Hand-over after the visit, bench axis

The customer is a small firm that builds pen plotters, camera slides and teaching rigs to order, each for a single user. It needs a small motor-driven linear axis: a platform that travels along a straight track on the bench. It would take 20 a year. No two orders carry the same tool, and users must be able to repair the axis with hand tools.

What they need:
- Usable stroke of at least 300 mm, at 150 mm/s.
- 15 N of push at the top of the platform along the travel, with 0.5 kg centred on it.
- A clear flat area of at least 45 x 45 mm for the tool.
- Commanded moves of 0.1 mm or finer, and return to a mark within 0.5 mm.
- No more than 550 mm long, 80 wide and 70 high, leaving out the cable and loose ends. No more than 700 g with its motor.
- Users shove things: 150 N by hand against either end of travel must do no harm.
- Dry rooms at 15 to 30 °C, level, sometimes running all day.

What it must fit:
- NEMA 17 stepper motors, so that users can swap them.
- The firm's own driver boxes: 24 V, sixteenth steps, set to 1.3 A peak a phase and 0.9 A at rest, with 7.1 W allotted to the motor. Four-way plug at 2.54 mm pitch.
- Base boards with one line of M4 screws from below, at 40 mm pitch.
- Accessories fixed to the side of the track with M5 screws at 20 mm pitch.

Price: they would pay about 120 euros without the driver, so material and bought parts should stay under 45. They won't pay for tooling.

Our side is the usual small prototype shop: saws, mill, lathe, router, laser, printers and a folding brake, with moulders, foundries and sheet-metal firms within reach and catalogue parts in a few days.

---

**What the brief asks of the drive and the ends**

Three load cases matter: 15 N at the platform with 0.5 kg on it, a motor stall, and a 150 N shove into either end. Weight hardly bends a short beam that lies on a board. Mass, price and the lack of tooling decide more than stiffness does.

**A beam that is its own rail**

A ball-bearing guide would run best, but a 12 x 8 mm steel rail 400 mm long weighs about 300 g before its grooves are cut (12 x 8 x 400 x 0.00785). That takes a 560 g axis over 700 g, and the rail would take much of the parts budget. So the beam itself is the rail, and the carriage slides on it.

A closed box beam hides its nuts and has no edges for a carriage to grip. An I-section leaves the nuts in reach and has such edges: two 6 mm plywood flanges, 40 wide, on a 12 mm plywood web. The flanges overhang the web by 14 mm, and the carriage reaches under the upper one. Tabs at 20 mm pitch join the sheets and leave room between them for the base screws.

The beam is 400 long and 49 high. That height lets a 42.3 mm motor stand 3.3 mm clear of the bench. The motor lies across the beam's end, with its body behind the plate and its shaft to the front: 57 mm in all, inside the carriage's 70.

**Screw, belt or line**

A screw of 8 mm lead must turn at 19 rev/s for 150 mm/s. To keep its full current, the winding (7.5 mH) would then need 2π x 50 x 18.75 x 0.0075 x 1.3 = 57 V, and we have 24. The push that is left would probably do, but a screw with its nut, coupling and bearings costs more than a line. A toothed belt on a small pulley works and pulls harder, but it costs more than we need to spend. Braided polyethylene line, 0.4 mm thick and breaking at 300 N, costs little and any user can replace it.

The motor is a short NEMA 17 of 0.33 N m. At 1.3 A peak it gives 0.33 x 1.3/1.41 = 0.30 N m, or 28 N on a working radius of 10.7 mm. The line acts up to 28 mm beside and 22 below the tool point, and the 50 mm guide turns those levers into drag. With friction of 0.12, the pull needed is (15 + 0.6 + 1.0)/(1 − 0.24 x 50/50) = 22 N. The 0.6 is drag from weight, and the 1.0 comes from the offset between the two tensioned runs. At 0.15 it is 24 N.

**A drum that cannot slip**

Turns that drive by friction alone can creep and lose the mark. Here the line passes through the spool and over a spoke, so it is anchored. One turn moves 67.2 mm, and a sixteenth step 0.021 mm. The stroke takes 4.9 turns, and each run keeps more than one turn in hand at the stops, all in one layer.

The line is tensioned to 30 N. That is more than the 28 N stall pull, so neither run goes slack. It also squeezes the drum with 30/(10.7 x 0.45) = 6 MPa, so the drum is solid behind windows only 3 mm deep. The spool is ABS, because I estimate the motor at 80 °C in continuous use.

A set screw bearing on plastic would creep loose. A steel collar sunk in the spool takes the M3 set screw on the shaft's flat, and the screw's outer end drives the spool as a cross pin.

**Bringing the line square to the idler**

The idler is a 608 bearing with its bare outer ring as the tread, between two printed PETG flanges. Its middle lies 21.1 mm from the beam's centreline, but the carriage screws lie at 30. A line run straight to a screw would meet the idler askew near the end of travel. A 4 mm headed pin under the front keeper holds the line in the idler's plane. From there it turns back to a cable tie on the far front screw. Pulling the tie's tail sets the tension.

**A wooden slide with 0.2 mm of play**

Top, spacers and keepers form two channels round the flange's edges. The flange carries PTFE tape and the spacers polyethylene glide tape. Plywood thickness varies between sheets, so the spacers come from the same sheet as the flanges. A PET shim under each then gives 0.2 mm of play in height. The spacers are set sideways against a feeler.

**The two ends and a careless hand**

Each end plate laps the web on two M3 screws in close holes. At either end a plywood stop shares those screws and meets the rear keeper before the carriage can reach the idler or the motor. A 150 N shove bends its horn with 150 x 4.4/100 = 7 MPa. The two screws, 20 mm apart and 22 mm below the push, take about 184 N each, or 184/(3 x 6) = 10 MPa on the stop's holes.

At the motor end the motor's body could serve as the stop. But that load would lie 17 to 36 mm behind the plate's mid-plane and add to the line's own moment: at worst (150 x 36 + 60 x 14.5)/131 = 48 MPa at the first pair of holes. That may break 6 mm plywood. So a second copy of the stop, turned round, catches the rear keeper 21 mm short of the motor. The plate is left with the line's 60 x 14.5/131 = 7 MPa, and the carriage with 330 mm of travel.

**Making twenty a year**

Laser cutting needs no tooling and suits every flat piece. Holes that locate screws are drilled to 3.1 or 4.1 mm. The spool and idler flanges are printed on their outer faces without support.

**Leads and bought parts**

No wire goes to the carriage. The motor's four leads are twisted, bound with tape and end in the four-way plug. Motor, bearing, collar, pin, tapes, warning label and fasteners are catalogue items.

**Building it and tightening it again**

Glue web and flanges, then tape the rail. Build the carriage round the rail one side at a time. Hang the complete motor end and idler end on their screws, add the stops, then thread and tension the line. After a few strokes, tension it again. A shim is changed from the side with the nuts slackened.

**Check against the brief**

- Stroke: met, 330 mm between stops, about 310 in use.
- 15 N at 150 mm/s with 0.5 kg: not shown yet, 22 to 24 N needed of the 27 or so left after the motor's own detent, before any for acceleration. A friction of 0.18 would take it all. The winding needs about 11 of the 24 V. The friction is to be tested; if it is too high, the carriage must be longer, and the beam with it to keep the stroke.
- Clear area: met, 52 x 50 mm between screw heads. Tool screws must stay within the 6 mm top, which runs on the rail.
- Moves: met, 0.021 mm. Return within 0.5 mm: to be tested.
- Size: met, 478 x 70 x 58 mm. The tie's tail, kept for tensioning, is a loose end.
- Mass: met by estimate, 560 g.
- NEMA 17, driver and plug: met, for motors whose shaft is 24 mm long with a 15 mm flat and bears the line's 60 N. The power is met only cold: 1.3² x 4.2 ohms = 7.1 W, but 8.8 W with the copper at 80 °C, so the firm must be asked for more or a motor of 3.4 ohms and no less torque chosen.
- M4 base screws: met, nine nut slots at 40 mm. M5 accessories: missed as drawn, as the web's 5 mm holes leave the screws no clearance and must be cut to 5.5. The lower row then serves, at the sixteen places between the end plates, for parts that stay clear of the line and the carriage. The upper row's hexagons go right through the web, so a screw there needs a wide washer behind it, and the stops are in the way at the first two and the last two.
- 150 N shove: met at both ends by calculation, as each has its stop on the web, loaded to 10 MPa where even light plywood bears 20; to be tested.
- All-day running at up to 30 °C: to be tested, as the motor's estimated 80 °C is about the limit for the ABS spool; if that creeps, it must be turned from aluminium. The motor also burns a hand, so it carries a hot-surface label on its top. That alone leaves the hazard open; a guard round it would make the spool hotter still, so a pierced one must be tried in the same test.
- Hand-tool repair: met for all that is screwed or tied; the glued beam is replaced whole.
- Price: not costed. Plywood, the sliding rail and the line serve it, but material and bought parts must be added up against the 45 euros before release.

Weak spots still open: the line loads the shaft with 60 N, and some motor sheets allow 28. Either the chosen motor's sheet must allow 60, or the spool needs an outer bearing. The front bearing sees 60 x 46/26.5 = 104 N, about a sixth of its static rating. Many motors of this length give only 0.28 N m, which leaves 24 N of pull before the detent is taken off, so the data sheet must be checked before ordering. The line's pin presses the edge of its hole in the front keeper with about 19 MPa at rest and 28 at a stall, so that hole must be tested for creep, and bushed if it gives.

design.py (build123d, millimetres) builds the pieces and their assembly, and ends with product, the parts list, where each made piece names the folder of its shop programs. Its other words: bodies: what moves as one, the first standing still; joins: how the copies of a body hold; joints: a tree, each at 0 in the pose drawn; flexible: thin and springy; stops: copies that meet at the end of a range; couples: gears, screws, belts and cables; cables: drawn only; order: each copy with the way it comes from, and how far; show: about six seconds of the product at work; in_place: wound, tied or threaded where it sits; carries: the load of its use; yearly: how many are made in a year; spec: the ratings, loads, sizes and flows of such a product; drives: what moves each axis; tools: tool points with their payload. Part 1 of 2:

FILE: design.py
"""Laser-cut I-beam linear axis: a plywood carriage, drawn along a plywood beam by a stepper and fishing line.

The beam runs along +Y from the motor to the idler; spool and idler overhang its front, +X.
"""
import math

from build123d import *


# Sheet and clearance holes
PLY = 6
WEB_PLY = 12
M3_HOLE = 3.4
M4_HOLE = 4.5
M8_HOLE = 8.4
M3_CLOSE, M4_CLOSE = 3.1, 4.1  # where a pair of screws also locates the piece, as dowels

# Beam
BEAM_LENGTH = 400
FLANGE_WIDTH = 40
WEB_HEIGHT = 37
PITCH = 20
TAB = 10
TAB_PLAY = 0.2
TAB_SINK = 0.5  # the tabs end below the flanges' faces even in a thin sheet
TAB_LEAD = 0.5  # lead-in on the tabs' corners
GRID_HOLE = 5
ROW_GAP = 15
HEXAGON = 8.5  # for ISO 4032 M5 nuts: the narrowest hole that the laser cuts in the web
NUT_SLOT_WIDTH = 7.4  # for ISO 4032 M4 nuts
NUT_SLOT_HEIGHT = 3.5
NUT_SLOT_FROM_EDGE = 4
STEM_WIDTH = 4.2
STEM_DEPTH = 8
BEAM_HEIGHT = WEB_HEIGHT + 2 * PLY
AXIS_Z = BEAM_HEIGHT / 2
RAIL_Z = BEAM_HEIGHT - PLY / 2
BAYS = BEAM_LENGTH // PITCH
TABS_Y = [(k + 1) * PITCH - TAB / 2 for k in range(BAYS)]
HOLES_Y = [y - PITCH / 2 for y in TABS_Y]
NUT_SLOTS_Y = HOLES_Y[2::2]

# End plates
PLATE_BACK = WEB_PLY / 2
PLATE_FRONT = PLATE_BACK + PLY
TAIL_HEIGHT = 30
TAIL_END = 40
SEAT = 42
SEAT_OPENING = 22.5
MOTOR_Y = -22
IDLER_PLATE_START = 370
IDLER_PLATE_LENGTH = 60
IDLER_Y = 420
MOTOR_PLATE_HOLES_Y = TABS_Y[:2]
IDLER_PLATE_HOLES_Y = TABS_Y[-2:]
PLATE_SCREWS_Y = MOTOR_PLATE_HOLES_Y + IDLER_PLATE_HOLES_Y
STOP_HORN, STOP_TOP, STOP_SHOULDER = 10, 42, 35  # a stop behind the web: its horn's length, and heights above the bench
MOTOR_STOP_Y = MOTOR_PLATE_HOLES_Y[0] - (BEAM_LENGTH - IDLER_PLATE_HOLES_Y[-1])  # the same stop, turned round

# Slide
RAIL_TAPE = 0.2
RAIL_TAPE_LEG = 9
SPACER_TAPE = 0.2
SPACER_TAPE_LEG = 13
SPACER_TAPE_LENGTH = 52
SHIM = 0.2  # gives the play in height; chosen from none to 0.5, for 0.1 of play where the flange is thickest
SHIM_SLOT = 3  # narrower than the screws, so that the shim stays on them
SIDE_PLAY = 0.1  # set on the rail with a feeler: the screw holes let each spacer shift by 0.3
CARRIAGE_WIDTH = 70
CARRIAGE_LENGTH = 50
SCREWS_ACROSS = 60
SCREWS_ALONG = 35
KEEPER_CLEAR = 2  # from the plates and the web
CARRIAGE_Y = 250
SPACER_INSIDE = FLANGE_WIDTH / 2 + RAIL_TAPE + SIDE_PLAY + SPACER_TAPE
SPACER_WIDTH = CARRIAGE_WIDTH / 2 - SPACER_INSIDE
FRONT_KEEPER_WIDTH = CARRIAGE_WIDTH / 2 - PLATE_FRONT - KEEPER_CLEAR
REAR_KEEPER_WIDTH = CARRIAGE_WIDTH / 2 - PLATE_BACK - KEEPER_CLEAR
SCREW_INSET = (CARRIAGE_WIDTH - SCREWS_ACROSS) / 2
TOP_Z = BEAM_HEIGHT + RAIL_TAPE + SHIM / 2
SPACER_Z = TOP_Z - SPACER_TAPE - PLY
SHIM_Z = SPACER_Z - SPACER_TAPE - SHIM
KEEPER_Z = SHIM_Z - PLY
CARRIAGE_SCREWS_Y = [CARRIAGE_Y - SCREWS_ALONG / 2, CARRIAGE_Y + SCREWS_ALONG / 2]

# Motor, with the NEMA 17 face: 42.3 square, M3 holes on 31, pilot 22 x 2, shaft 5 x 24 with a flat 15 long
MOTOR_SIDE = 42.3
MOTOR_HOLES = 31
PILOT_D, PILOT_HEIGHT = 22, 2
SHAFT_D, SHAFT_LENGTH, SHAFT_FLAT, FLAT_LENGTH = 5, 24, 0.5, 15
FRONT_CAP, STACK, REAR_CAP = 8.5, 16, 8.5
CAP_D, STACK_D, STACK_FLAT = 54, 49, 27  # over the rounded corners; the width of the stack's four flats
CAP_STEP, CAP_EDGE = 1.5, 0.8
SEAM_PITCH, SEAM_DEPTH = 2, 0.1  # a seam at every fourth lamination
MOTOR_LENGTH = FRONT_CAP + STACK + REAR_CAP
STACK_MIDDLE = -FRONT_CAP - STACK / 2
LEAD_EXIT = -27.5
GROMMET_WIDTH, GROMMET_HEIGHT, GROMMET_BORE = 7, 6, 4
LABEL_SIDE, LABEL_THICKNESS = 25, 0.2  # a triangle that fits on the motor's upper flat, over the stack and part of both caps
# Inside the motor
YOKE_FLATS, CAP_HOLLOW = 37.5, 5.5
POLES, POLE_WIDTH, POLE_TEETH, SHOE_ANGLE, SHOE_R = 8, 3.5, 6, 39, 14
STATOR_BORE, AIR_GAP = 25.4, 0.1
ROTOR_TEETH, TOOTH_GAP, TOOTH_DEPTH, CUP_LENGTH = 50, 0.9, 0.6, 7.5
MAGNET_D, MAGNET_LENGTH = 20, 3
FORMER_WALL, FORMER_HEIGHT = 0.6, 4
COIL_FROM, COIL_TO, COIL_BUILD = 14.7, 18, 2.8
MOTOR_BEARING = (5, 16, 5)
BEARING_BOSS_D, MOTOR_SPACER_D, SHAFT_OPENING = 19, 7, 8
TIE_SCREW_SINK = 2.5
REAR_BEARING_Z = -26.5

# Spool
SPOOL_D = 27
DRUM_D = 21
SPOOL_WIDTH = 15
SPOOL_RIM = 1.2
OUTER_CONE, INNER_CONE = 1.5, 3
SPOKE, SPOKE_SINK, WINDOW_FROM, WINDOW_TO = 4.5, 0.8, 4.5, 9
WINDOW_CORNER = 0.8
WINDOW_DEPTH = 3  # behind the windows the drum is solid, to bear the squeeze of the line's turns
LINE_WAY_R = 7.7  # narrow ways run from the windows' floors past the collar to the line's holes
WINDOW_ANGLES = (135, 225)  # from the shaft's flat: the two windows that the line passes
LINE_HOLE, LINE_HOLE_ANGLE = 2, -20
INNER_HOLES_AT = 10.2
MIDDLE_HOLE_AT, MIDDLE_HOLE_ANGLE = 6, 20  # from here the upper run winds outward, toward its screw
COLLAR = (5, 10, 6)  # a DIN 705 A steel collar, sunk in the spool's back
COLLAR_PLAY = 0.4  # the pocket leaves the collar free to line up with its screw
SET_SCREW_D, SET_SCREW_LENGTH, SET_SCREW_AT = 3, 8, 12  # on the shaft's flat
COLLAR_AT = SET_SCREW_AT - COLLAR[2] / 2
BORE_LENGTH = COLLAR_AT - COLLAR_PLAY / 2
LEAD_IN = 0.4
SPOOL_FACE = PLATE_BACK + SHAFT_LENGTH
FLAT_ANGLE = -45  # from +Y upward; the set screw lies in line with a spoke

# Idler, on a 608 bearing: 8 x 22 x 7
IDLER_BEARING = (8, 22, 7)
IDLER_D = 28
IDLER_BORE = 18
IDLER_RIM = 1.2
IDLER_CHEEK = 2.4
IDLER_SEAT = 1.2  # glued on the outer ring, which itself carries the line
IDLER_LIP_D = 25
RING_CORNER = 0.3  # the outer ring's own chamfer leads it into the seats
GLUE_PLAY = 0.3  # as much as a printed seat scatters; the gap is narrower than the line, and epoxy fills it

# Standard parts: (head diameter, head height), (across flats, height), (bore, outside, thickness)
PAN_HEAD = {3: (5.6, 2.4), 4: (8, 3.1)}
NUT = {3: (5.5, 2.4), 4: (7, 3.2), 8: (13, 6.8)}
LOCK_COLLAR = {3: 1.6, 4: 1.8, 8: 2.4}
THIN_NUT_M8 = 4
NUT_FLANGE_M3 = (3, 8, 0.6)
WASHER_M8 = (8.4, 16, 1.6)
BEARING_X = PLATE_FRONT + WASHER_M8[2] + THIN_NUT_M8
IDLER_X = BEARING_X + IDLER_BEARING[2] / 2

# Line and its tensioner
LINE_D = 0.4
LINE_ON_DRUM = (DRUM_D + LINE_D) / 2
LINE_ON_IDLER = (IDLER_BEARING[1] + LINE_D) / 2
WRAP_PITCH = 0.45
UPPER_WRAPS, LOWER_WRAPS = 3, 4  # whole turns of each run: the drum stores the stroke in one layer, and each keeps over a turn at the stops
KNOT_R = 2.3
# The hitch's two loose ends: x and y from the near front screw, z above the bench
CURLED_TAIL = [(8, 3, 29), (11, -1, 25), (8, -12, 21), (2, -17, 17), (3.5, -21, 11), (10, -23, 7)]
LONG_TAIL = [(8, -7, 25), (16, -15, 16), (34, -16, 8), (63, -1, 3), (82, 33, 2)]
TIE_WIDTH, TIE_THICKNESS, TIE_HEAD = 2.5, 1, 4
TIE_LOOP, TIE_EYE_R = 20, 1  # the loop lies between the front screws and has 12 left to take up
TIE_HEAD_AT = (2.5, -5)  # from the far front screw, as is the tail
TIE_TAIL = [(17, -28), (39, -51), (54, -53)]
TIE_Z = KEEPER_Z - NUT[4][1] - TIE_HEAD / 2
KNOT_Z = 33
# Between tie and idler the line turns round a headed pin under the front keeper, and so runs in the idler's plane
PIN_D, PIN_LENGTH, PIN_HEAD = 4, 10, (6, 1)
LINE_ON_PIN = (PIN_D + LINE_D) / 2
PIN_X, PIN_Y = IDLER_X + LINE_ON_PIN, CARRIAGE_Y - 12
PIN_Z = SHIM_Z - PIN_LENGTH
SCREW_TO_PIN = Vector(PIN_X - SCREWS_ACROSS / 2, PIN_Y - CARRIAGE_SCREWS_Y[1])
TIE_ANGLE = math.degrees(math.atan(SCREW_TO_PIN.X / SCREW_TO_PIN.Y) - math.asin(LINE_ON_PIN / SCREW_TO_PIN.length))  # from -Y toward the web

# The rear keeper meets a stop at either end; at the idler's the carriage is then flush with the beam's end
TRAVEL = [MOTOR_STOP_Y + STOP_HORN + CARRIAGE_LENGTH / 2 - CARRIAGE_Y, BEAM_LENGTH - CARRIAGE_LENGTH / 2 - CARRIAGE_Y]

# Harness: four twisted leads that lie behind the beam
LEAD_D = 1.5
TWIST_R, TWIST_PITCH, LEAD_STEP = 1.1, 100, 5
BINDING_LENGTH, BINDING_BORE, BINDING_D = 15, 3.8, 4.6
PLUG_WIDTH, PLUG_LENGTH, PLUG_HEIGHT, PLUG_PITCH, PLUG_DEPTH = 11, 13, 5, 2.54, 4
PLUG_WAYS = [1, 0, 2, 3]  # of the grey, green, blue and red leads
HARNESS = [(-21.5, -44, 24.5), (-21.5, -45, 24.5), (-23.5, -50, 23), (-27, -51.5, 21), (-33.5, -48, 17.5), (-41, -40, 23), (-54, -24, 29),
           (-72, -6, 31), (-87, 25, 32), (-91, 52, 31), (-84, 82, 25), (-70, 105, 13), (-70, 126, 5), (-81, 148, 7), (-80, 177, 10), (-75, 229, 10),
           (-70, 274, 5), (-84, 295, 4), (-114, 289, 8), (-137, 283, 11), (-163, 264, 13), (-168, 226, 3), (-183, 207, 11),
           (-199, 189, 29), (-214, 178, 37), (-228, 182, 31), (-234, 200, 19), (-228, 242, 9), (-224, 286, 7), (-217, 326, 7),
           (-196, 356, 6), (-180, 374, 4), (-170, 383, 2.5)]
BINDINGS_AT = [173, 328, 458, 738]  # along the harness
PLUG_AT, PLUG_HEADING, PLUG_TILT = (-158, 391), 33, 35

ON_BED = (Align.CENTER, Align.CENTER, Align.MIN)
HANGING = (Align.CENTER, Align.CENTER, Align.MAX)


# ---------------------------------------------------------------- laser-cut pieces

def make_flange():
    """Top and bottom of the beam; the last mortise is open at the idler end."""
    with BuildPart() as flange:
        with BuildSketch():
            Rectangle(BEAM_LENGTH, FLANGE_WIDTH, align=(Align.MIN, Align.CENTER))
            with Locations([(y, 0) for y in TABS_Y]):
                Rectangle(TAB + TAB_PLAY, WEB_PLY + TAB_PLAY, mode=Mode.SUBTRACT)
            with Locations([(y, 0) for y in HOLES_Y]):
                Circle(GRID_HOLE / 2, mode=Mode.SUBTRACT)
        extrude(amount=PLY)
    return flange.part


def make_web():
    """The beam's upright, with a grid for attachments and nut slots in line with the flanges' holes."""
    with BuildPart() as web:
        with BuildSketch() as outline:
            Rectangle(BEAM_LENGTH, WEB_HEIGHT, align=(Align.MIN, Align.CENTER))
            with Locations([(y, 0) for y in TABS_Y]):
                Rectangle(TAB, BEAM_HEIGHT - 2 * TAB_SINK)
            chamfer([v for v in outline.vertices() if abs(v.Y) > WEB_HEIGHT / 2 + PLY / 2], TAB_LEAD)
            with Locations([(y, -ROW_GAP / 2) for y in TABS_Y if y not in PLATE_SCREWS_Y]):
                Circle(GRID_HOLE / 2, mode=Mode.SUBTRACT)
            with Locations([(y, -ROW_GAP / 2) for y in PLATE_SCREWS_Y]):  # close holes locate the end plates
                Circle(M3_CLOSE / 2, mode=Mode.SUBTRACT)
            with Locations([(y, ROW_GAP / 2) for y in TABS_Y[:-1]]):
                RegularPolygon(HEXAGON / 2, 6, major_radius=False, mode=Mode.SUBTRACT)
            with Locations((TABS_Y[-1], ROW_GAP / 2)):  # round where a hexagon would break out
                Circle(GRID_HOLE / 2, mode=Mode.SUBTRACT)
            for edge in (-1, 1):  # the slots of the lower and upper edges
                with Locations([(y, edge * (WEB_HEIGHT - STEM_DEPTH) / 2) for y in NUT_SLOTS_Y]):
                    Rectangle(STEM_WIDTH, STEM_DEPTH, mode=Mode.SUBTRACT)
                with Locations([(y, edge * (WEB_HEIGHT / 2 - NUT_SLOT_FROM_EDGE)) for y in NUT_SLOTS_Y]):
                    Rectangle(NUT_SLOT_WIDTH, NUT_SLOT_HEIGHT, mode=Mode.SUBTRACT)
        extrude(amount=WEB_PLY)
    return web.part


def make_motor_plate():
    """A NEMA 17 seat about the origin, with a tail that laps the web."""
    with BuildPart() as plate:
        with BuildSketch():
            Rectangle(SEAT, SEAT)
            Rectangle(TAIL_END - MOTOR_Y, TAIL_HEIGHT, align=(Align.MIN, Align.CENTER))
            Circle(SEAT_OPENING / 2, mode=Mode.SUBTRACT)
            with GridLocations(MOTOR_HOLES, MOTOR_HOLES, 2, 2):
                Circle(M3_HOLE / 2, mode=Mode.SUBTRACT)
            with Locations([(y - MOTOR_Y, ROW_GAP / 2) for y in MOTOR_PLATE_HOLES_Y]):
                Circle(GRID_HOLE / 2, mode=Mode.SUBTRACT)
            with Locations([(y - MOTOR_Y, -ROW_GAP / 2) for y in MOTOR_PLATE_HOLES_Y]):
                Circle(M3_CLOSE / 2, mode=Mode.SUBTRACT)  # under the screw heads
        extrude(amount=PLY)
    return plate.part


def make_idler_plate():
    """Carries the idler's axle, at the origin, beyond the end of the web."""
    with BuildPart() as plate:
        with BuildSketch():
            with Locations((IDLER_PLATE_START - IDLER_Y, 0)):
                Rectangle(IDLER_PLATE_LENGTH, TAIL_HEIGHT, align=(Align.MIN, Align.CENTER))
            Circle(M8_HOLE / 2, mode=Mode.SUBTRACT)
            with Locations([(y - IDLER_Y, ROW_GAP / 2) for y in IDLER_PLATE_HOLES_Y]):
                Circle(GRID_HOLE / 2, mode=Mode.SUBTRACT)
            with Locations([(y - IDLER_Y, -ROW_GAP / 2) for y in IDLER_PLATE_HOLES_Y]):
                Circle(M3_CLOSE / 2, mode=Mode.SUBTRACT)  # under the screw heads
        extrude(amount=PLY)
    return plate.part


def make_stop():
    """Lies behind the web on an end plate's screws; the rear keeper runs against its horn."""
    start, bottom, shoulder, top = IDLER_PLATE_START - BEAM_LENGTH, -TAIL_HEIGHT / 2, STOP_SHOULDER - AXIS_Z, STOP_TOP - AXIS_Z
    with BuildPart() as stop:
        with BuildSketch():
            Polygon((start, bottom), (0, bottom), (0, top), (-STOP_HORN, top), (-STOP_HORN, shoulder), (start, 0), align=None)
            with Locations([(y - BEAM_LENGTH, -ROW_GAP / 2) for y in IDLER_PLATE_HOLES_Y]):
                Circle(M3_CLOSE / 2, mode=Mode.SUBTRACT)
        extrude(amount=PLY)
    return stop.part


def make_carriage_top():
    with BuildPart() as top:
        with BuildSketch():
            Rectangle(CARRIAGE_WIDTH, CARRIAGE_LENGTH)
            with GridLocations(SCREWS_ACROSS, SCREWS_ALONG, 2, 2):
                Circle(M4_CLOSE / 2, mode=Mode.SUBTRACT)
        extrude(amount=PLY)
    return top.part


def carriage_strip(width, hole):
    """A layer under the carriage's side, with its origin midway between its two screws."""
    with BuildPart(mode=Mode.PRIVATE) as strip:
        with BuildSketch():
            with Locations((SCREW_INSET, 0)):
                Rectangle(width, CARRIAGE_LENGTH, align=(Align.MAX, Align.CENTER))
            with GridLocations(0, SCREWS_ALONG, 1, 2):
                Circle(hole / 2, mode=Mode.SUBTRACT)
        extrude(amount=PLY)
    return strip.part


def make_spacer():
    """Runs beside the flange and guides the carriage sideways."""
    return carriage_strip(SPACER_WIDTH, M4_HOLE)


def make_shim():
    """Lies between spacer and keeper; with the nuts slackened it is changed from the side, as its slots flex past the screws."""
    with BuildPart() as shim:
        with BuildSketch():
            with Locations((SCREW_INSET, 0)):
                Rectangle(SPACER_WIDTH, CARRIAGE_LENGTH, align=(Align.MAX, Align.CENTER))
            with GridLocations(0, SCREWS_ALONG, 1, 2):
                Rectangle(M4_HOLE, M4_HOLE, mode=Mode.SUBTRACT)
                Rectangle(SPACER_WIDTH, SHIM_SLOT, align=(Align.MAX, Align.CENTER), mode=Mode.SUBTRACT)
        extrude(amount=SHIM)
    return shim.part


def make_front_keeper():
    """Reaches under the flange, clear of the end plates, and holds the carriage down; it carries the line's pin."""
    with BuildPart() as keeper:
        add(carriage_strip(FRONT_KEEPER_WIDTH, M4_CLOSE))
        with Locations((PIN_X - SCREWS_ACROSS / 2, PIN_Y - CARRIAGE_Y, PLY)):
            Hole(M4_CLOSE / 2)
    return keeper.part


def make_rear_keeper():
    """Reaches further in than the front one; the notch at its idler end takes the stop's horn."""
    with BuildPart() as keeper:
        add(carriage_strip(REAR_KEEPER_WIDTH, M4_CLOSE))
        with BuildSketch():
            with Locations((SCREW_INSET - REAR_KEEPER_WIDTH, -CARRIAGE_LENGTH / 2)):
                Rectangle(PLY, STOP_HORN, align=(Align.MIN, Align.MIN))
        extrude(amount=PLY, mode=Mode.SUBTRACT)
    return keeper.part


# ---------------------------------------------------------------- printed pieces

def make_spool():
    """The outer face lies on z = 0; the shaft's flat faces +X."""
    rim, drum, bore, pocket = SPOOL_D / 2, DRUM_D / 2, SHAFT_D / 2, (COLLAR[1] + COLLAR_PLAY) / 2
    with BuildPart() as spool:
        # Drum and flanges, with the reamed bore and the collar's pocket and their lead-ins
        with BuildSketch(Plane.XZ):
            Polygon((bore, 0), (rim - LEAD_IN, 0), (rim, LEAD_IN), (rim, SPOOL_RIM), (drum, SPOOL_RIM + OUTER_CONE),
                    (drum, SPOOL_WIDTH - SPOOL_RIM - INNER_CONE), (rim, SPOOL_WIDTH - SPOOL_RIM), (rim, SPOOL_WIDTH),
                    (pocket + LEAD_IN, SPOOL_WIDTH), (pocket, SPOOL_WIDTH - LEAD_IN), (pocket, BORE_LENGTH),
                    (bore + LEAD_IN, BORE_LENGTH), (bore, BORE_LENGTH - LEAD_IN), align=None)
        revolve(axis=Axis.Z)
        # Four windows between the spokes
        with BuildSketch() as windows:
            Circle(WINDOW_TO)
            Circle(WINDOW_FROM, mode=Mode.SUBTRACT)
            Rectangle(DRUM_D, SPOKE, mode=Mode.SUBTRACT)
            Rectangle(SPOKE, DRUM_D, mode=Mode.SUBTRACT)
            fillet(windows.vertices(), WINDOW_CORNER)
        extrude(amount=WINDOW_DEPTH, mode=Mode.SUBTRACT)
        # The spokes lie a little below hub and rim
        with BuildSketch():
            Circle(WINDOW_TO)
            Circle(WINDOW_FROM, mode=Mode.SUBTRACT)
        extrude(amount=SPOKE_SINK, mode=Mode.SUBTRACT)
        # The collar's set screw stands out into this close hole and drives the spool as a cross pin
        with BuildSketch(Plane.YZ):
            with Locations((0, SET_SCREW_AT)):
                Circle(M3_CLOSE / 2)
        extrude(amount=rim, mode=Mode.SUBTRACT)
        # Holes that lead the line into the drum, each with its way along the axis to a window
        for height, count, angle in ((INNER_HOLES_AT, 2, LINE_HOLE_ANGLE), (MIDDLE_HOLE_AT, 1, MIDDLE_HOLE_ANGLE)):
            with PolarLocations(LINE_WAY_R, count, start_angle=-WINDOW_ANGLES[1] - angle, angular_range=180):
                with Locations((0, 0, WINDOW_DEPTH)):
                    Cylinder(LINE_HOLE / 2, height + LINE_HOLE - WINDOW_DEPTH, align=ON_BED, mode=Mode.SUBTRACT)
                with Locations((0, 0, height)):
                    Cylinder(LINE_HOLE / 2, rim - LINE_WAY_R, rotation=(0, 90, 0), align=ON_BED, mode=Mode.SUBTRACT)
    return spool.part


def make_idler_flange():
    """One of two cheeks that sit on the edges of the bearing's outer ring and keep the line on it."""
    rim, bore, seat = IDLER_D / 2, IDLER_BORE / 2, (IDLER_BEARING[1] + GLUE_PLAY) / 2
    top = IDLER_CHEEK + IDLER_SEAT
    with BuildPart() as flange:
        with BuildSketch(Plane.XZ):
            Polygon((bore, 0), (rim - LEAD_IN, 0), (rim, LEAD_IN), (rim, IDLER_RIM), (IDLER_LIP_D / 2, top),
                    (seat, top), (seat, IDLER_CHEEK), (bore, IDLER_CHEEK), align=None)
        revolve(axis=Axis.Z)
    return flange.part


# ---------------------------------------------------------------- the bought stepper, face on z = 0, leads toward -X

def motor_outline(over_corners):
    with BuildSketch(mode=Mode.PRIVATE) as outline:
        Rectangle(MOTOR_SIDE, MOTOR_SIDE)
        Circle(over_corners / 2, mode=Mode.INTERSECT)
    return outline.sketch


def stack_outline(inset=0):
    """Four flats that step down to the round corners."""
    with BuildSketch(mode=Mode.PRIVATE) as outline:
        Circle(STACK_D / 2 - inset)
        with PolarLocations(0, 2, angular_range=180):
            Rectangle(MOTOR_SIDE, STACK_FLAT - 2 * inset)
        Rectangle(MOTOR_SIDE - 2 * inset, MOTOR_SIDE - 2 * inset, mode=Mode.INTERSECT)
    return outline.sketch


def octagon(flats):
    with BuildSketch(mode=Mode.PRIVATE) as outline:
        RegularPolygon(flats / 2, POLES, major_radius=False, rotation=180 / POLES)
    return outline.sketch


def end_cap(length):
    """An end cap from its outer face at z = 0 down to the stack, hollow for the coils."""
    with BuildPart(mode=Mode.PRIVATE) as cap:
        extrude(motor_outline(CAP_D), amount=CAP_STEP - length)
        chamfer(cap.faces().sort_by(Axis.Z)[-1].edges(), CAP_EDGE)
        extrude(Pos(Z=-length) * stack_outline(), amount=CAP_STEP)
        extrude(Pos(Z=-length) * octagon(YOKE_FLATS), amount=CAP_HOLLOW, mode=Mode.SUBTRACT)
    return cap.part


def make_motor_front_cap():
    with BuildPart() as cap:
        add(end_cap(FRONT_CAP))
        Cylinder(PILOT_D / 2, PILOT_HEIGHT, align=ON_BED)
        Cylinder(BEARING_BOSS_D / 2, MOTOR_BEARING[2], align=HANGING)
        Cylinder(MOTOR_BEARING[1] / 2, MOTOR_BEARING[2], align=HANGING, mode=Mode.SUBTRACT)
        Cylinder(MOTOR_BEARING[1] / 2 - 1.5, 1, mode=Mode.SUBTRACT)
        Hole(SHAFT_OPENING / 2)
        with GridLocations(MOTOR_HOLES, MOTOR_HOLES, 2, 2):
            Hole(1.5)
    return cap.part


def make_motor_rear_cap():
    """Its outer face on z = 0, the notch for the grommet toward -X."""
    seat_end = REAR_BEARING_Z + MOTOR_LENGTH
    with BuildPart() as cap:
        add(end_cap(REAR_CAP))
        Cylinder(BEARING_BOSS_D / 2, seat_end, align=HANGING)
        with Locations((0, 0, -seat_end)):
            Cylinder(MOTOR_BEARING[1] / 2, MOTOR_BEARING[2] + 0.5, align=ON_BED, mode=Mode.SUBTRACT)
        Hole(SHAFT_OPENING / 2)
        with GridLocations(MOTOR_HOLES, MOTOR_HOLES, 2, 2):
            CounterBoreHole(M3_HOLE / 2, 3, TIE_SCREW_SINK)
        with Locations((-MOTOR_SIDE / 2, 0, -REAR_CAP)):
            Box(MOTOR_SIDE - YOKE_FLATS + 2, GROMMET_WIDTH, REAR_CAP - MOTOR_LENGTH - LEAD_EXIT + GROMMET_HEIGHT / 2, align=ON_BED, mode=Mode.SUBTRACT)
    return cap.part


def make_motor_grommet():
    """Its bore along Z, the collar on z = 0."""
    with BuildPart() as grommet:
        Box(GROMMET_HEIGHT, GROMMET_WIDTH, (MOTOR_SIDE - YOKE_FLATS) / 2, align=HANGING)
        with BuildSketch():
            RectangleRounded(GROMMET_HEIGHT + 1, GROMMET_WIDTH + 2, 1)
        extrude(amount=1)
        Hole(GROMMET_BORE / 2)
    return grommet.part


def make_motor_stator():
    with BuildPart() as stator:
        with BuildSketch():
            Circle(SHOE_R)
            with PolarLocations(SHOE_R, POLES, start_angle=180 / POLES):
                Rectangle(6, SHOE_R * math.radians(360 / POLES - SHOE_ANGLE), mode=Mode.SUBTRACT)
            with PolarLocations(SHOE_R - 1, POLES):
                Rectangle(YOKE_FLATS / 2 - SHOE_R + 1, POLE_WIDTH, align=(Align.MIN, Align.CENTER))
            add(stack_outline() - octagon(YOKE_FLATS))
            Circle(STATOR_BORE / 2, mode=Mode.SUBTRACT)
            for gap in range(POLE_TEETH - 1):
                with PolarLocations(STATOR_BORE / 2, POLES, start_angle=(gap + 1 - POLE_TEETH / 2) * 360 / ROTOR_TEETH):
                    Rectangle(2 * TOOTH_DEPTH, TOOTH_GAP, mode=Mode.SUBTRACT)
            with GridLocations(MOTOR_HOLES, MOTOR_HOLES, 2, 2):
                Circle(M3_HOLE / 2, mode=Mode.SUBTRACT)
        extrude(amount=STACK / 2, both=True)
        # Seams between the laminations
        with BuildSketch(*[Plane.XY.offset(k * SEAM_PITCH - STACK / 2) for k in range(1, STACK // SEAM_PITCH)]):
            Circle(CAP_D / 2)
            add(stack_outline(SEAM_DEPTH), mode=Mode.SUBTRACT)
        extrude(amount=SEAM_DEPTH / 2, both=True, mode=Mode.SUBTRACT)
    return stator.part


def make_motor_coil_former():
    """Lies on an end of the stack: a rim, and a saddle with a lip on each pole."""
    with BuildPart() as former:
        extrude(octagon(YOKE_FLATS - 0.2) - octagon(YOKE_FLATS - 0.2 - 2 * FORMER_WALL), amount=FORMER_HEIGHT / 2)
        with PolarLocations(SHOE_R, POLES):
            Box(YOKE_FLATS / 2 - SHOE_R - FORMER_WALL / 2, POLE_WIDTH, FORMER_WALL, align=(Align.MIN, Align.CENTER, Align.MIN))
            Box(FORMER_WALL, POLE_WIDTH + 2 * COIL_BUILD, FORMER_HEIGHT, align=(Align.MIN, Align.CENTER, Align.MIN))
    return former.part


def make_motor_coil():
    """Wound round the pole that points to +X."""
    inside = (POLE_WIDTH + 0.2, STACK + 2 * FORMER_WALL)
    with BuildPart() as coil:
        with BuildSketch(Plane.YZ.offset(COIL_FROM)):
            RectangleRounded(inside[0] + 2 * COIL_BUILD, inside[1] + 2 * COIL_BUILD, COIL_BUILD)
            Rectangle(*inside, mode=Mode.SUBTRACT)
        extrude(amount=COIL_TO - COIL_FROM)
    return coil.part


def make_motor_shaft():
    """Its flat faces +X."""
    with BuildPart() as shaft:
        with Locations((0, 0, SHAFT_LENGTH)):
            Cylinder(SHAFT_D / 2, SHAFT_LENGTH - REAR_BEARING_Z + MOTOR_BEARING[2], align=HANGING)
        chamfer(shaft.edges().filter_by(GeomType.CIRCLE), 0.3)
        with Locations((SHAFT_D / 2 - SHAFT_FLAT, 0, SHAFT_LENGTH - FLAT_LENGTH)):
            Box(SHAFT_D, SHAFT_D, SHAFT_LENGTH, align=(Align.MIN, Align.CENTER, Align.MIN), mode=Mode.SUBTRACT)
        with Locations((0, 0, SHAFT_LENGTH)):
            Cone(0.2, 1, 1.4, align=HANGING, mode=Mode.SUBTRACT)
    return shaft.part


def make_motor_rotor_cup():
    """From the rotor's middle plane up, recessed for the magnet."""
    radius = STATOR_BORE / 2 - AIR_GAP
    with BuildPart() as cup:
        with BuildSketch(Plane.XY.offset(STACK / 2)):
            Circle(radius)
            with PolarLocations(radius, ROTOR_TEETH):
                Rectangle(2 * TOOTH_DEPTH, TOOTH_GAP, mode=Mode.SUBTRACT)
            Circle(SHAFT_D / 2, mode=Mode.SUBTRACT)
        extrude(amount=-CUP_LENGTH)
        Cylinder(MAGNET_D / 2, MAGNET_LENGTH, mode=Mode.SUBTRACT)
    return cup.part


# ---------------------------------------------------------------- standard parts

def ring(bore, outside, height):
    with BuildPart() as part:
        Cylinder(outside / 2, height, align=ON_BED)
        Hole(bore / 2)
    return part.part


def inner_ring(bore, outside, width):
    return ring(bore, bore + (outside - bore) * 0.32, width)


def outer_ring(bore, outside, width):
    """With its balls and sunk shields."""
    with BuildPart() as part:
        Cylinder(outside / 2, width, align=ON_BED)
        chamfer(part.edges().filter_by(GeomType.CIRCLE), RING_CORNER)
        Hole((bore + (outside - bore) * 0.32) / 2 + 0.1)
        with Locations((0, 0, 0), (0, 0, width)):
            Cylinder(outside / 2 - 1.4, 0.6, mode=Mode.SUBTRACT)
    return part.part


def shank(d, length):
    with BuildPart(mode=Mode.PRIVATE) as part:
        Cylinder(d / 2, length, align=HANGING)
        chamfer(part.edges().sort_by(Axis.Z)[0], 0.1 * d)
    return part.part


def hexagon(flats, height):
    with BuildPart(mode=Mode.PRIVATE) as part:
        Cylinder(flats * 0.58, height, align=ON_BED)
        chamfer(part.edges().filter_by(GeomType.CIRCLE), flats * 0.07)
        with BuildSketch():
            RegularPolygon(flats / 2, 6, major_radius=False)
        extrude(amount=height, mode=Mode.INTERSECT)
    return part.part


def pan_screw(d, length):
    head, height = PAN_HEAD[d]
    with BuildPart() as screw:
        Cylinder(head / 2, height, align=ON_BED)
        fillet(screw.edges().sort_by(Axis.Z)[-1], height * 0.55)
        with Locations((0, 0, height)):
            Box(d, d / 4, height * 0.6, align=HANGING, mode=Mode.SUBTRACT)
            Box(d / 4, d, height * 0.6, align=HANGING, mode=Mode.SUBTRACT)
        add(shank(d, length))
    return screw.part


def cap_screw(length):
    """ISO 4762 M3."""
    with BuildPart() as screw:
        Cylinder(2.75, 3, align=ON_BED)
        chamfer(screw.edges().sort_by(Axis.Z)[-1], 0.25)
        with BuildSketch(Plane.XY.offset(3)):
            RegularPolygon(1.25, 6, major_radius=False)
        extrude(amount=-1.6, mode=Mode.SUBTRACT)
        add(shank(3, length))
    return screw.part


def make_set_screw():
    """ISO 4026 M3 x 8."""
    with BuildPart() as screw:
        add(shank(SET_SCREW_D, SET_SCREW_LENGTH))
        with BuildSketch():
            RegularPolygon(0.75, 6, major_radius=False)
        extrude(amount=-2, mode=Mode.SUBTRACT)
    return screw.part


def make_collar():
    """DIN 705 A 5, tapped toward +X."""
    with BuildPart() as collar:
        add(ring(*COLLAR))
        chamfer(collar.edges().filter_by(GeomType.CIRCLE), 0.3)
        with BuildSketch(Plane.YZ):
            with Locations((0, COLLAR[2] / 2)):
                Circle(SET_SCREW_D / 2)
        extrude(amount=COLLAR[1] / 2, mode=Mode.SUBTRACT)
    return collar.part


def make_line_pin():
    """ISO 2341 A 4 x 10; its head keeps the line on."""
    with BuildPart() as pin:
        Cylinder(PIN_HEAD[0] / 2, PIN_HEAD[1], align=ON_BED)
        chamfer(pin.edges().sort_by(Axis.Z)[-1], 0.3)
        add(shank(PIN_D, PIN_LENGTH))
    return pin.part


def make_idler_bolt():
    """ISO 4017 M8 x 40."""
    with BuildPart() as bolt:
        add(hexagon(NUT[8][0], 5.3))
        add(shank(8, 40))
    return bolt.part


def nut(d, height=None, collar=0):
    flats, height = NUT[d][0], height or NUT[d][1]
    with BuildPart() as part:
        add(hexagon(flats, height))
        if collar:
            with Locations((0, 0, height)):
                Cone(flats * 0.47, flats * 0.4, collar, align=ON_BED)
        Hole(d / 2)
    return part.part


def make_plate_nut():
    """M3 lock nut whose flange serves as its washer."""
    with BuildPart() as part:
        add(ring(*NUT_FLANGE_M3))
        with Locations((0, 0, NUT_FLANGE_M3[2])):
            add(nut(3, collar=LOCK_COLLAR[3]))
    return part.part


def folded_tape(thickness, leg, length, holes_at=None):
    """Self-adhesive tape folded round a sheet's edge, which lies on x = 0 with the sheet toward +X."""
    with BuildPart() as tape:
        with Locations((-thickness, 0, 0)):
            Box(leg + thickness, length, PLY + 2 * thickness, align=(Align.MIN, Align.CENTER, Align.CENTER))
        Box(leg, length, PLY, align=(Align.MIN, Align.CENTER, Align.CENTER), mode=Mode.SUBTRACT)
        if holes_at:
            with Locations((holes_at, -SCREWS_ALONG / 2), (holes_at, SCREWS_ALONG / 2)):
                Hole(M4_HOLE / 2)
    return tape.part


def make_cable_tie():
    """Looped round the far front screw, at the origin, and through the line's end; its tail is pulled to tension the line."""
    screw_r, eye_r = 2, TIE_EYE_R
    with BuildPart() as tie:
        with BuildSketch(Plane.XY.rotated((0, 0, -TIE_ANGLE))):
            for grow, mode in ((TIE_THICKNESS, Mode.ADD), (0, Mode.SUBTRACT)):
                with BuildSketch(mode=mode):
                    Circle(screw_r + grow)
                    with Locations((0, -TIE_LOOP)):
                        Circle(eye_r + grow)
                    Polygon((-screw_r - grow, 0), (-eye_r - grow, -TIE_LOOP), (eye_r + grow, -TIE_LOOP), (screw_r + grow, 0), align=None)
        with BuildSketch():
            points = [Vector(p) for p in (TIE_HEAD_AT, *TIE_TAIL)]
            for a, b in zip(points, points[1:]):
                with Locations((a + b) / 2):
                    SlotCenterToCenter((b - a).length, TIE_THICKNESS, rotation=math.degrees(math.atan2((b - a).Y, (b - a).X)))
        extrude(amount=TIE_WIDTH / 2, both=True)
        with Locations(TIE_HEAD_AT):
            Box(TIE_HEAD, TIE_HEAD, TIE_HEAD, rotation=(0, 0, -TIE_ANGLE))
    return tie.part


def make_motor_label():
    """A triangle with the hot-surface sign printed on it; its foot lies on y = 0."""
    with BuildPart() as label:
        with BuildSketch():
            Polygon((-LABEL_SIDE / 2, 0), (LABEL_SIDE / 2, 0), (0, LABEL_SIDE * math.sqrt(3) / 2), align=None)
        extrude(amount=LABEL_THICKNESS)
    return label.part


def make_plug():
    """Four-way socket housing at 2.54 pitch, keyed by two ribs; the leads enter at x = 0."""
    with BuildPart() as plug:
        Box(PLUG_LENGTH, PLUG_WIDTH, PLUG_HEIGHT, align=(Align.MIN, Align.CENTER, Align.CENTER))
        with Locations((PLUG_LENGTH, 0, PLUG_HEIGHT / 2)):
            with GridLocations(0, 3 * PLUG_PITCH, 1, 2):
                Box(PLUG_LENGTH / 2, 0.8, 0.8, align=(Align.MAX, Align.CENTER, Align.MIN))
        for face, size in ((Plane.YZ, 1.8), (Plane.YZ.offset(PLUG_LENGTH - PLUG_DEPTH), 1)):
            with BuildSketch(face):
                with GridLocations(PLUG_PITCH, 0, 4, 1):
                    Rectangle(size, size)
            extrude(amount=PLUG_DEPTH, mode=Mode.SUBTRACT)
    return plug.part


# ---------------------------------------------------------------- places

def front(x, y, z=AXIS_Z):
    """A place whose Z points to the front and whose X runs along the beam."""
    return Location((x, y, z)) * Plane.YZ.location


FLIP = Rot(180, 0, 0)
MOTOR = front(PLATE_BACK, MOTOR_Y)
ROTOR = MOTOR * Rot(Z=FLAT_ANGLE)
SPOOL = ROTOR * Pos(Z=SHAFT_LENGTH) * FLIP
MOTOR_CORNERS = [(u * MOTOR_HOLES / 2, v * MOTOR_HOLES / 2) for u, v in ((-1, 1), (1, -1), (1, 1), (-1, -1))]
MOTOR_SCREWED = MOTOR_CORNERS[:2]  # two screws on a diagonal hold the motor
LOWER_ROW_Z = AXIS_Z - ROW_GAP / 2
PLATE_NUT_SEATS = [front(-PLATE_BACK - PLY, y, LOWER_ROW_Z) * FLIP for y in PLATE_SCREWS_Y]
STOP_SEATS = [front(-PLATE_BACK - PLY, BEAM_LENGTH), front(-PLATE_BACK, MOTOR_STOP_Y) * Rot(Y=180)]
SIDES = [Location((0, CARRIAGE_Y, 0), (0, 0, turn)) for turn in (0, 180)]
PLUG = Location((*PLUG_AT, PLUG_WIDTH / 2 * math.cos(math.radians(PLUG_TILT))), (0, 0, PLUG_HEADING)) * Rot(Y=-PLUG_TILT) * Rot(X=-90)
harness = Edge.make_spline([Vector(p) for p in HARNESS])


def on_harness(distance):
    """The plane across the harness at that distance from the motor, with its X level."""
    share = distance / harness.length
    return Plane(harness @ share, x_dir=Vector(0, 0, 1).cross(harness % share), z_dir=harness % share)

if __name__ == "__main__":
    flange, spacer, shim, idler_flange, stop = make_flange(), make_spacer(), make_shim(), make_idler_flange(), make_stop()
    rail_tape = folded_tape(RAIL_TAPE, RAIL_TAPE_LEG, BEAM_LENGTH)
    spacer_tape = folded_tape(SPACER_TAPE, SPACER_TAPE_LEG, SPACER_TAPE_LENGTH, SCREWS_ACROSS / 2 - SPACER_INSIDE)
    former, coil, cup = make_motor_coil_former(), make_motor_coil(), make_motor_rotor_cup()
    plate_nut, lock_nut_m4 = make_plate_nut(), nut(4, collar=LOCK_COLLAR[4])
    binding = ring(BINDING_BORE, BINDING_D, BINDING_LENGTH)
    motor_bearings_z = [-MOTOR_BEARING[2], REAR_BEARING_Z - MOTOR_BEARING[2]]
    assembly = Compound(children=[
        *[Location((0, 0, z), (0, 0, 90)) * flange for z in (0, BEAM_HEIGHT - PLY)],  # Flange
        front(-WEB_PLY / 2, 0) * make_web(),  # Web-1
        *[Location((0, BEAM_LENGTH / 2, RAIL_Z), (0, 0, turn)) * Pos(X=-FLANGE_WIDTH / 2) * rail_tape for turn in (180, 0)],  # Rail tape
        MOTOR * make_motor_plate(),  # Motor plate-1
        front(PLATE_BACK, IDLER_Y) * make_idler_plate(),  # Idler plate-1
        *[seat * stop for seat in STOP_SEATS],  # Stop
        *[front(PLATE_FRONT, y, LOWER_ROW_Z) * cap_screw(30) for y in MOTOR_PLATE_HOLES_Y],  # Motor plate screw
        *[front(PLATE_FRONT, y, LOWER_ROW_Z) * cap_screw(30) for y in IDLER_PLATE_HOLES_Y],  # Idler plate screw
        *[seat * plate_nut for seat in PLATE_NUT_SEATS],  # Plate nut
        *[MOTOR * Pos(*corner, PLY) * pan_screw(3, 10) for corner in MOTOR_SCREWED],  # Motor screw
        MOTOR * make_motor_front_cap(),  # Motor front cap-1
        MOTOR * Pos(Z=STACK_MIDDLE) * make_motor_stator(),  # Motor stator-1
        MOTOR * Pos(Z=-MOTOR_LENGTH) * FLIP * make_motor_rear_cap(),  # Motor rear cap-1
        *[MOTOR * Pos(Z=STACK_MIDDLE) * way * Pos(Z=STACK / 2) * former for way in (Rot(), FLIP)],  # Motor coil former
        *[MOTOR * Pos(Z=STACK_MIDDLE) * Rot(Z=k * 360 / POLES) * coil for k in range(POLES)],  # Motor coil
        *[MOTOR * Pos(*corner, TIE_SCREW_SINK - MOTOR_LENGTH) * FLIP * pan_screw(3, 25) for corner in MOTOR_CORNERS],  # Motor tie screw
        MOTOR * Pos(-MOTOR_SIDE / 2, 0, LEAD_EXIT) * Rot(Y=-90) * make_motor_grommet(),  # Motor grommet-1
        *[MOTOR * Pos(Z=z) * outer_ring(*MOTOR_BEARING) for z in motor_bearings_z],  # Motor bearing outer ring
        MOTOR * Pos(Z=motor_bearings_z[1]) * FLIP * ring(11, 15.5, 0.5),  # Motor wave washer-1
        *[ROTOR * Pos(Z=z) * inner_ring(*MOTOR_BEARING) for z in motor_bearings_z],  # Motor bearing inner ring
        ROTOR * make_motor_shaft(),  # Motor shaft-1
        *[ROTOR * Pos(Z=STACK_MIDDLE) * way * cup for way in (Rot(), FLIP * Rot(Z=180 / ROTOR_TEETH))],  # Motor rotor cup
        ROTOR * Pos(Z=STACK_MIDDLE - MAGNET_LENGTH / 2) * ring(SHAFT_D, MAGNET_D, MAGNET_LENGTH),  # Motor magnet-1
        ROTOR * Pos(Z=-FRONT_CAP) * ring(SHAFT_D, MOTOR_SPACER_D, FRONT_CAP - MOTOR_BEARING[2]),  # Motor front spacer-1
        ROTOR * Pos(Z=REAR_BEARING_Z) * ring(SHAFT_D, MOTOR_SPACER_D, -REAR_BEARING_Z - FRONT_CAP - STACK),  # Motor rear spacer-1
        Location((0, MOTOR_Y, AXIS_Z + MOTOR_SIDE / 2), (0, 0, 90)) * make_motor_label(),  # Motor label-1
        SPOOL * make_spool(),  # Spool-1
        SPOOL * Pos(Z=COLLAR_AT) * make_collar(),  # Spool collar-1
        SPOOL * Pos(SHAFT_D / 2 - SHAFT_FLAT + SET_SCREW_LENGTH, 0, SET_SCREW_AT) * Rot(Y=90) * make_set_screw(),  # Set screw-1
        front(BEARING_X + IDLER_BEARING[2], IDLER_Y) * make_idler_bolt(),  # Idler bolt-1
        front(BEARING_X, IDLER_Y) * inner_ring(*IDLER_BEARING),  # Idler bearing inner ring-1
        front(BEARING_X, IDLER_Y) * outer_ring(*IDLER_BEARING),  # Idler bearing outer ring-1
        *[front(IDLER_X, IDLER_Y) * way * Pos(Z=-IDLER_BEARING[2] / 2 - IDLER_CHEEK) * idler_flange for way in (Rot(), FLIP)],  # Idler flange
        front(BEARING_X - THIN_NUT_M8, IDLER_Y) * nut(8, THIN_NUT_M8),  # Idler thin nut-1
        *[front(x, IDLER_Y) * ring(*WASHER_M8) for x in (PLATE_FRONT, PLATE_BACK - WASHER_M8[2])],  # Idler washer
        front(PLATE_BACK - WASHER_M8[2], IDLER_Y) * FLIP * nut(8, collar=LOCK_COLLAR[8]),  # Idler lock nut-1
        Location((0, CARRIAGE_Y, TOP_Z)) * make_carriage_top(),  # Carriage top-1
        *[side * Pos(SCREWS_ACROSS / 2, 0, SPACER_Z) * spacer for side in SIDES],  # Spacer
        *[side * Pos(SPACER_INSIDE, 0, SPACER_Z + PLY / 2) * spacer_tape for side in SIDES],  # Spacer tape
        *[side * Pos(SCREWS_ACROSS / 2, 0, SHIM_Z) * shim for side in SIDES],  # Shim
        SIDES[0] * Pos(SCREWS_ACROSS / 2, 0, KEEPER_Z) * make_front_keeper(),  # Front keeper-1
        SIDES[1] * Pos(SCREWS_ACROSS / 2, 0, KEEPER_Z) * make_rear_keeper(),  # Rear keeper-1
        *[Location((SCREWS_ACROSS / 2, y, TOP_Z + PLY)) * pan_screw(4, 35) for y in CARRIAGE_SCREWS_Y],  # Anchor screw
        *[Location((-SCREWS_ACROSS / 2, y, TOP_Z + PLY)) * pan_screw(4, 25) for y in CARRIAGE_SCREWS_Y],  # Carriage screw
        *[Location((SCREWS_ACROSS / 2, y, KEEPER_Z), (180, 0, 30)) * nut(4) for y in CARRIAGE_SCREWS_Y],  # Anchor nut
        *[Location((-SCREWS_ACROSS / 2, y, KEEPER_Z), (180, 0, 30)) * lock_nut_m4 for y in CARRIAGE_SCREWS_Y],  # Carriage nut
        Location((PIN_X, PIN_Y, PIN_Z)) * FLIP * make_line_pin(),  # Line pin-1
        Location((SCREWS_ACROSS / 2, CARRIAGE_SCREWS_Y[1], TIE_Z)) * make_cable_tie(),  # Cable tie-1
        PLUG * make_plug(),  # Plug-1
        *[on_harness(at).location * Pos(Z=-BINDING_LENGTH / 2) * binding for at in BINDINGS_AT],  # Harness binding
    ])


# ---------------------------------------------------------------- line and leads

def spot(body, place, way):
    """A cable's point, with the way that it runs there."""
    return [body, [round(v, 2) for v in Vector(place)], [round(v, 3) for v in Vector(way).normalized()]]


def about(body, y, radius, x, angle, way=(0, 0, 1)):
    """The line at a wheel whose axis lies at y. The angle runs from +Y over the top; way: along the axis, outward, round."""
    cos, sin = math.cos(math.radians(angle)), math.sin(math.radians(angle))
    along, out, around = way
    return spot(body, (x, y + radius * cos, AXIS_Z + radius * sin), (along, out * cos - around * sin, out * sin + around * cos))


def wraps(start, end, hole_angle, hole_x):
    """(x, angle) of the turns on the drum between two angles; they build up outward from the given hole."""
    steps = round((end - start) / 45)
    angles = [start + (end - start) * k / steps for k in range(steps + 1)]
    return [(hole_x + WRAP_PITCH * abs(angle - hole_angle) / 360, angle) for angle in angles]


def taut(start, end):
    """The two ends of a straight run."""
    return [spot(body, place, Vector(end[1]) - Vector(start[1])) for body, place, _ in (start, end)]


def fishing_line():
    """One length: near front screw, top of the spool, through the spool and over a spoke, round the idler, round the pin, cable tie."""
    screw_x, (near, far) = SCREWS_ACROSS / 2, CARRIAGE_SCREWS_Y
    middle_x, inner_x, spoke_x = SPOOL_FACE - MIDDLE_HOLE_AT, SPOOL_FACE - INNER_HOLES_AT, SPOOL_FACE - SPOKE_SINK
    spoke_angle, window_r, floor_x = FLAT_ANGLE + sum(WINDOW_ANGLES) / 2, LINE_WAY_R - LINE_D, SPOOL_FACE - WINDOW_DEPTH
    hole_in = FLAT_ANGLE + WINDOW_ANGLES[1] + MIDDLE_HOLE_ANGLE + 360 * UPPER_WRAPS
    hole_out = FLAT_ANGLE + WINDOW_ANGLES[0] + LINE_HOLE_ANGLE
    upper = wraps(90, hole_in - 8, hole_in, middle_x)
    lower = wraps(hole_out + 8, 270 + 360 * LOWER_WRAPS, hole_out, inner_x)
    hitch = [spot("carriage", (screw_x + KNOT_R * math.cos(a), near + KNOT_R * math.sin(a), KNOT_Z - WRAP_PITCH * (1.5 - a / math.tau)), (-math.sin(a), math.cos(a), 0))
             for a in (k * math.pi / 2 for k in range(7))]
    round_idler = [about("idler" if angle == 360 else "frame", IDLER_Y, LINE_ON_IDLER, IDLER_X, angle) for angle in range(270, 451, 45)]
    round_pin = [spot("carriage", (PIN_X + LINE_ON_PIN * math.cos(a), PIN_Y + LINE_ON_PIN * math.sin(a), PIN_Z + LINE_D), (-math.sin(a), math.cos(a), 0))
                 for a in map(math.radians, (180, 225, 270, 315, 360 - TIE_ANGLE))]
    pull, up = Vector(0, -1, 0).rotate(Axis.Z, -TIE_ANGLE), Vector(0, 0, 1)
    strap, eye_r = Vector(screw_x, far, TIE_Z) + pull * (TIE_LOOP + TIE_EYE_R + TIE_THICKNESS / 2), TIE_WIDTH / 2 + LINE_D / 2
    eye = [spot("carriage", strap + (up * math.cos(a) - pull * math.sin(a)) * eye_r, -pull * math.cos(a) - up * math.sin(a))
           for a in (k * math.pi / 2 for k in range(4))]
    return [
        *hitch[:-1],
        *taut(hitch[-1], about("frame", MOTOR_Y, LINE_ON_DRUM, *upper[0])),
        *[about("spool", MOTOR_Y, LINE_ON_DRUM, *turn) for turn in upper[1:]],
        about("spool", MOTOR_Y, WINDOW_TO, middle_x, hole_in + 1, (0, -1, 0)),
        about("spool", MOTOR_Y, LINE_WAY_R, middle_x + 1, hole_in, (1, 0, 0)),
        about("spool", MOTOR_Y, LINE_WAY_R, floor_x + LINE_D, hole_in - 5, (0.5, 0, -1)),
        about("spool", MOTOR_Y, window_r, spoke_x - 1, spoke_angle + 28, (1, 0, 0)),
        about("spool", MOTOR_Y, window_r, spoke_x + LINE_D, spoke_angle, (0, 0, -1)),
        about("spool", MOTOR_Y, window_r, spoke_x - 1, spoke_angle - 28, (-1, 0, 0)),
        about("spool", MOTOR_Y, LINE_WAY_R, floor_x + LINE_D, hole_out + 5, (-0.5, 0, -1)),
        about("spool", MOTOR_Y, LINE_WAY_R, floor_x - 1, hole_out, (-1, 0, 0)),
        about("spool", MOTOR_Y, LINE_WAY_R, inner_x + 1, hole_out, (-1, 0, 0)),
        about("spool", MOTOR_Y, WINDOW_TO, inner_x, hole_out - 2, (0, 1, 0)),
        *[about("spool", MOTOR_Y, LINE_ON_DRUM, *turn) for turn in lower[:-1]],
        *taut(about("frame", MOTOR_Y, LINE_ON_DRUM, *lower[-1]), round_idler[0]),
        *round_idler[1:-1],
        *taut(round_idler[-1], round_pin[0]),
        *round_pin[1:-1],
        *taut(round_pin[-1], eye[0]),
        *eye[1:],
    ]


def tail(points):
    """A loose end that hangs from the hitch on the near front screw."""
    screw = Vector(SCREWS_ACROSS / 2, CARRIAGE_SCREWS_Y[0], 0)
    path = Edge.make_spline([screw + Vector(KNOT_R, 0, KNOT_Z - 1.5 * WRAP_PITCH), *[screw + Vector(p) for p in points]])
    return [spot("carriage", path @ (k / 10), path % (k / 10)) for k in range(11)]


def lead(number):
    """A motor lead, from its joint on the winding through the grommet, twisted with the others, into its way of the plug."""
    steps = round(harness.length / LEAD_STEP)
    points = []
    for k in range(steps + 1):
        across, distance = on_harness(harness.length * k / steps), harness.length * k / steps
        angle = math.tau * (distance / TWIST_PITCH + (number + 0.5) / 4)
        points.append(across.from_local_coords((TWIST_R * math.cos(angle), TWIST_R * math.sin(angle), 0)))
    joint = Vector(points[0].X, MOTOR_Y - COIL_TO, points[0].Z)
    way = Plane(PLUG * Pos(Y=(PLUG_WAYS[number] - 1.5) * PLUG_PITCH))
    return [spot("frame", joint, (0, -1, 0)), spot("frame", points[0], (0, -1, 0)),
            *[spot("frame", here, after - before) for before, here, after in zip(points, points[1:], points[2:] + [way.origin])],
            spot("frame", way.origin, way.x_dir), spot("frame", way.origin + way.x_dir * PLUG_DEPTH, way.x_dir)]


STEPPER = "NEMA 17 stepper motor 42 x 34, 1.8 deg, 0.33 N m, 1 A, 4.2 ohm and 7.5 mH a phase, shaft 5 x 24 with a 15 flat"
PLYWOOD = {"material": "plywood", "finish": "plywood"}


def copies(name, count):
    return [f"{name}-{k + 1}" for k in range(count)]


def motor_part(material, finish, grams):
    """A part of the one stepper, which is bought whole and weighs 220 g."""
    return {"bought": STEPPER, "material": material, "finish": finish, "grams": grams}


MOTOR_FIXED = ["Motor front cap-1", "Motor stator-1", "Motor rear cap-1", "Motor grommet-1", "Motor wave washer-1", *copies("Motor coil former", 2),
               *copies("Motor coil", POLES), *copies("Motor tie screw", 4), *copies("Motor bearing outer ring", 2)]
MOTOR_TURNING = ["Motor shaft-1", "Motor magnet-1", "Motor front spacer-1", "Motor rear spacer-1", *copies("Motor rotor cup", 2), *copies("Motor bearing inner ring", 2)]
FRONT, BACK, UP, DOWN = [1, 0, 0], [-1, 0, 0], [0, 0, 1], [0, 0, -1]
SET_SCREW_WAY = [0, math.cos(math.radians(FLAT_ANGLE)), math.sin(math.radians(FLAT_ANGLE))]

product = {
    "name": "Laser-cut I-beam linear axis",
    "yearly": 20,
    "pieces": {
        "Flange": {"folder": "flange", **PLYWOOD},
        "Web": {"folder": "web", **PLYWOOD},
        "Motor plate": {"folder": "motor_plate", **PLYWOOD},
        "Idler plate": {"folder": "idler_plate", **PLYWOOD},
        "Carriage top": {"folder": "carriage_top", **PLYWOOD},
        "Spacer": {"folder": "spacer", **PLYWOOD},
        "Front keeper": {"folder": "front_keeper", **PLYWOOD},
        "Rear keeper": {"folder": "rear_keeper", **PLYWOOD},
        "Stop": {"folder": "stop", **PLYWOOD},
        "Shim": {"folder": "shim", "material": "PET", "finish": "clear"},
        "Spool": {"folder": "spool", "material": "ABS", "finish": "#12b035 plastic"},
        "Idler flange": {"folder": "idler_flange", "material": "PETG", "finish": "#b8351c plastic"},
        "Rail tape": {"bought": "self-adhesive PTFE film tape 25 x 0.2", "material": "PTFE", "finish": "clear", "grams": 4, "flexible": True},
        "Spacer tape": {"bought": "self-adhesive UHMW-PE glide tape 32 x 0.2", "material": "HDPE", "finish": "clear", "grams": 0.4, "flexible": True},
        "Motor plate screw": {"bought": "ISO4762 M3x30", "finish": "stainless steel"},
        "Idler plate screw": {"bought": "ISO4762 M3x30", "finish": "stainless steel"},
        "Plate nut": {"bought": "nylon-insert flange nut M3", "material": "cold-heading steel C10C", "finish": "zinc steel", "grams": 0.7, "threads": [
            {"male": False, "d": 3, "pitch": 0.5, "from": [0, 0, 0], "to": [0, 0, NUT_FLANGE_M3[2] + NUT[3][1]]}]},
        "Motor screw": {"bought": "ISO7045 M3x10"},  # with a nylon locking patch
        "Motor front cap": {**motor_part("aluminium A380", "black paint", 22), "threads": [
            {"male": False, "d": 3, "pitch": 0.5, "from": [*corner, 0], "to": [*corner, -FRONT_CAP]} for corner in MOTOR_CORNERS]},
        "Motor stator": motor_part("electrical steel M400-50A", "#55554f paint", 83),
        "Motor rear cap": motor_part("aluminium A380", "black paint", 23),
        "Motor coil former": motor_part("PA6", "white plastic", 0.5),
        "Motor coil": motor_part("copper", "copper", 2.5),
        "Motor tie screw": {**motor_part("bolt steel 23MnB4", "zinc steel", 1.7), "threads": [{"male": True, "d": 3, "pitch": 0.5, "from": [0, 0, 0], "to": [0, 0, -25]}]},
        "Motor grommet": motor_part("PA6", "light grey plastic", 0.2),
        "Motor bearing outer ring": motor_part("bearing steel 100Cr6", "steel", 3.5),
        "Motor bearing inner ring": motor_part("bearing steel 100Cr6", "steel", 1.3),
        "Motor wave washer": motor_part("spring steel", "blackened steel", 0.2),
        "Motor shaft": motor_part("stainless steel 303", "steel", 8),
        "Motor rotor cup": motor_part("electrical steel M400-50A", "steel", 20),
        "Motor magnet": motor_part("sintered steel", "nickel", 6),
        "Motor front spacer": motor_part("PA6", "black plastic", 0.1),
        "Motor rear spacer": motor_part("PA6", "white plastic", 0.1),
        "Motor label": {"bought": "self-adhesive hot-surface warning label ISO 7010 W017, 25 side", "material": "PET", "finish": "yellow plastic", "grams": 0.1, "flexible": True},
        "Spool collar": {"bought": "shaft collar DIN 705 A 5", "material": "free-cutting steel 11SMnPb30", "finish": "zinc steel", "grams": 2.6, "threads": [
            {"male": False, "d": SET_SCREW_D, "pitch": 0.5, "from": [COLLAR[1] / 2, 0, COLLAR[2] / 2], "to": [COLLAR[0] / 2, 0, COLLAR[2] / 2]}]},
        "Set screw": {"bought": "ISO4026 M3x8"},  # with a nylon locking patch
        "Idler bolt": {"bought": "ISO4017 M8x40"},
        "Idler bearing inner ring": {"bought": "BEARING 608"},
        "Idler bearing outer ring": {"bought": "BEARING 608"},
        "Idler thin nut": {"bought": "ISO4035 M8"},
        "Idler washer": {"bought": "ISO7089 M8"},
        "Idler lock nut": {"bought": "ISO7040 M8"},
        "Anchor screw": {"bought": "ISO7045 M4x35", "finish": "blackened steel"},
        "Carriage screw": {"bought": "ISO7045 M4x25"},
        "Anchor nut": {"bought": "ISO4032 M4"},  # fitted with thread-locker, as the line leaves no room for a lock nut
        "Carriage nut": {"bought": "ISO10511 M4"},
        "Line pin": {"bought": "clevis pin ISO 2341 A 4 x 10", "material": "stainless steel 303", "finish": "stainless steel", "grams": 1.2},
        "Cable tie": {"bought": "cable tie 140 x 2.5, 80 N", "material": "PA6", "finish": "#2f6fb0 plastic", "grams": 0.3, "flexible": True},
        "Plug": {"bought": "4-way keyed crimp plug, 2.54 pitch, 3 A", "material": "PA6", "finish": "white plastic", "grams": 0.8},
        "Harness binding": {"bought": "insulating tape 15 wide", "material": "PVC", "finish": "black plastic", "grams": 0.1, "flexible": True},
    },
    "bodies": {
        "frame": ["Flange-1"],
        "carriage": ["Carriage top-1", "Cable tie-1", *copies("Spacer", 2), *copies("Spacer tape", 2), *copies("Shim", 2), "Front keeper-1", "Rear keeper-1",
                     "Line pin-1", *copies("Anchor screw", 2), *copies("Carriage screw", 2), *copies("Anchor nut", 2), *copies("Carriage nut", 2)],
        "spool": [*MOTOR_TURNING, "Spool-1", "Spool collar-1", "Set screw-1"],
        "idler": ["Idler bearing outer ring-1", *copies("Idler flange", 2)],
    },
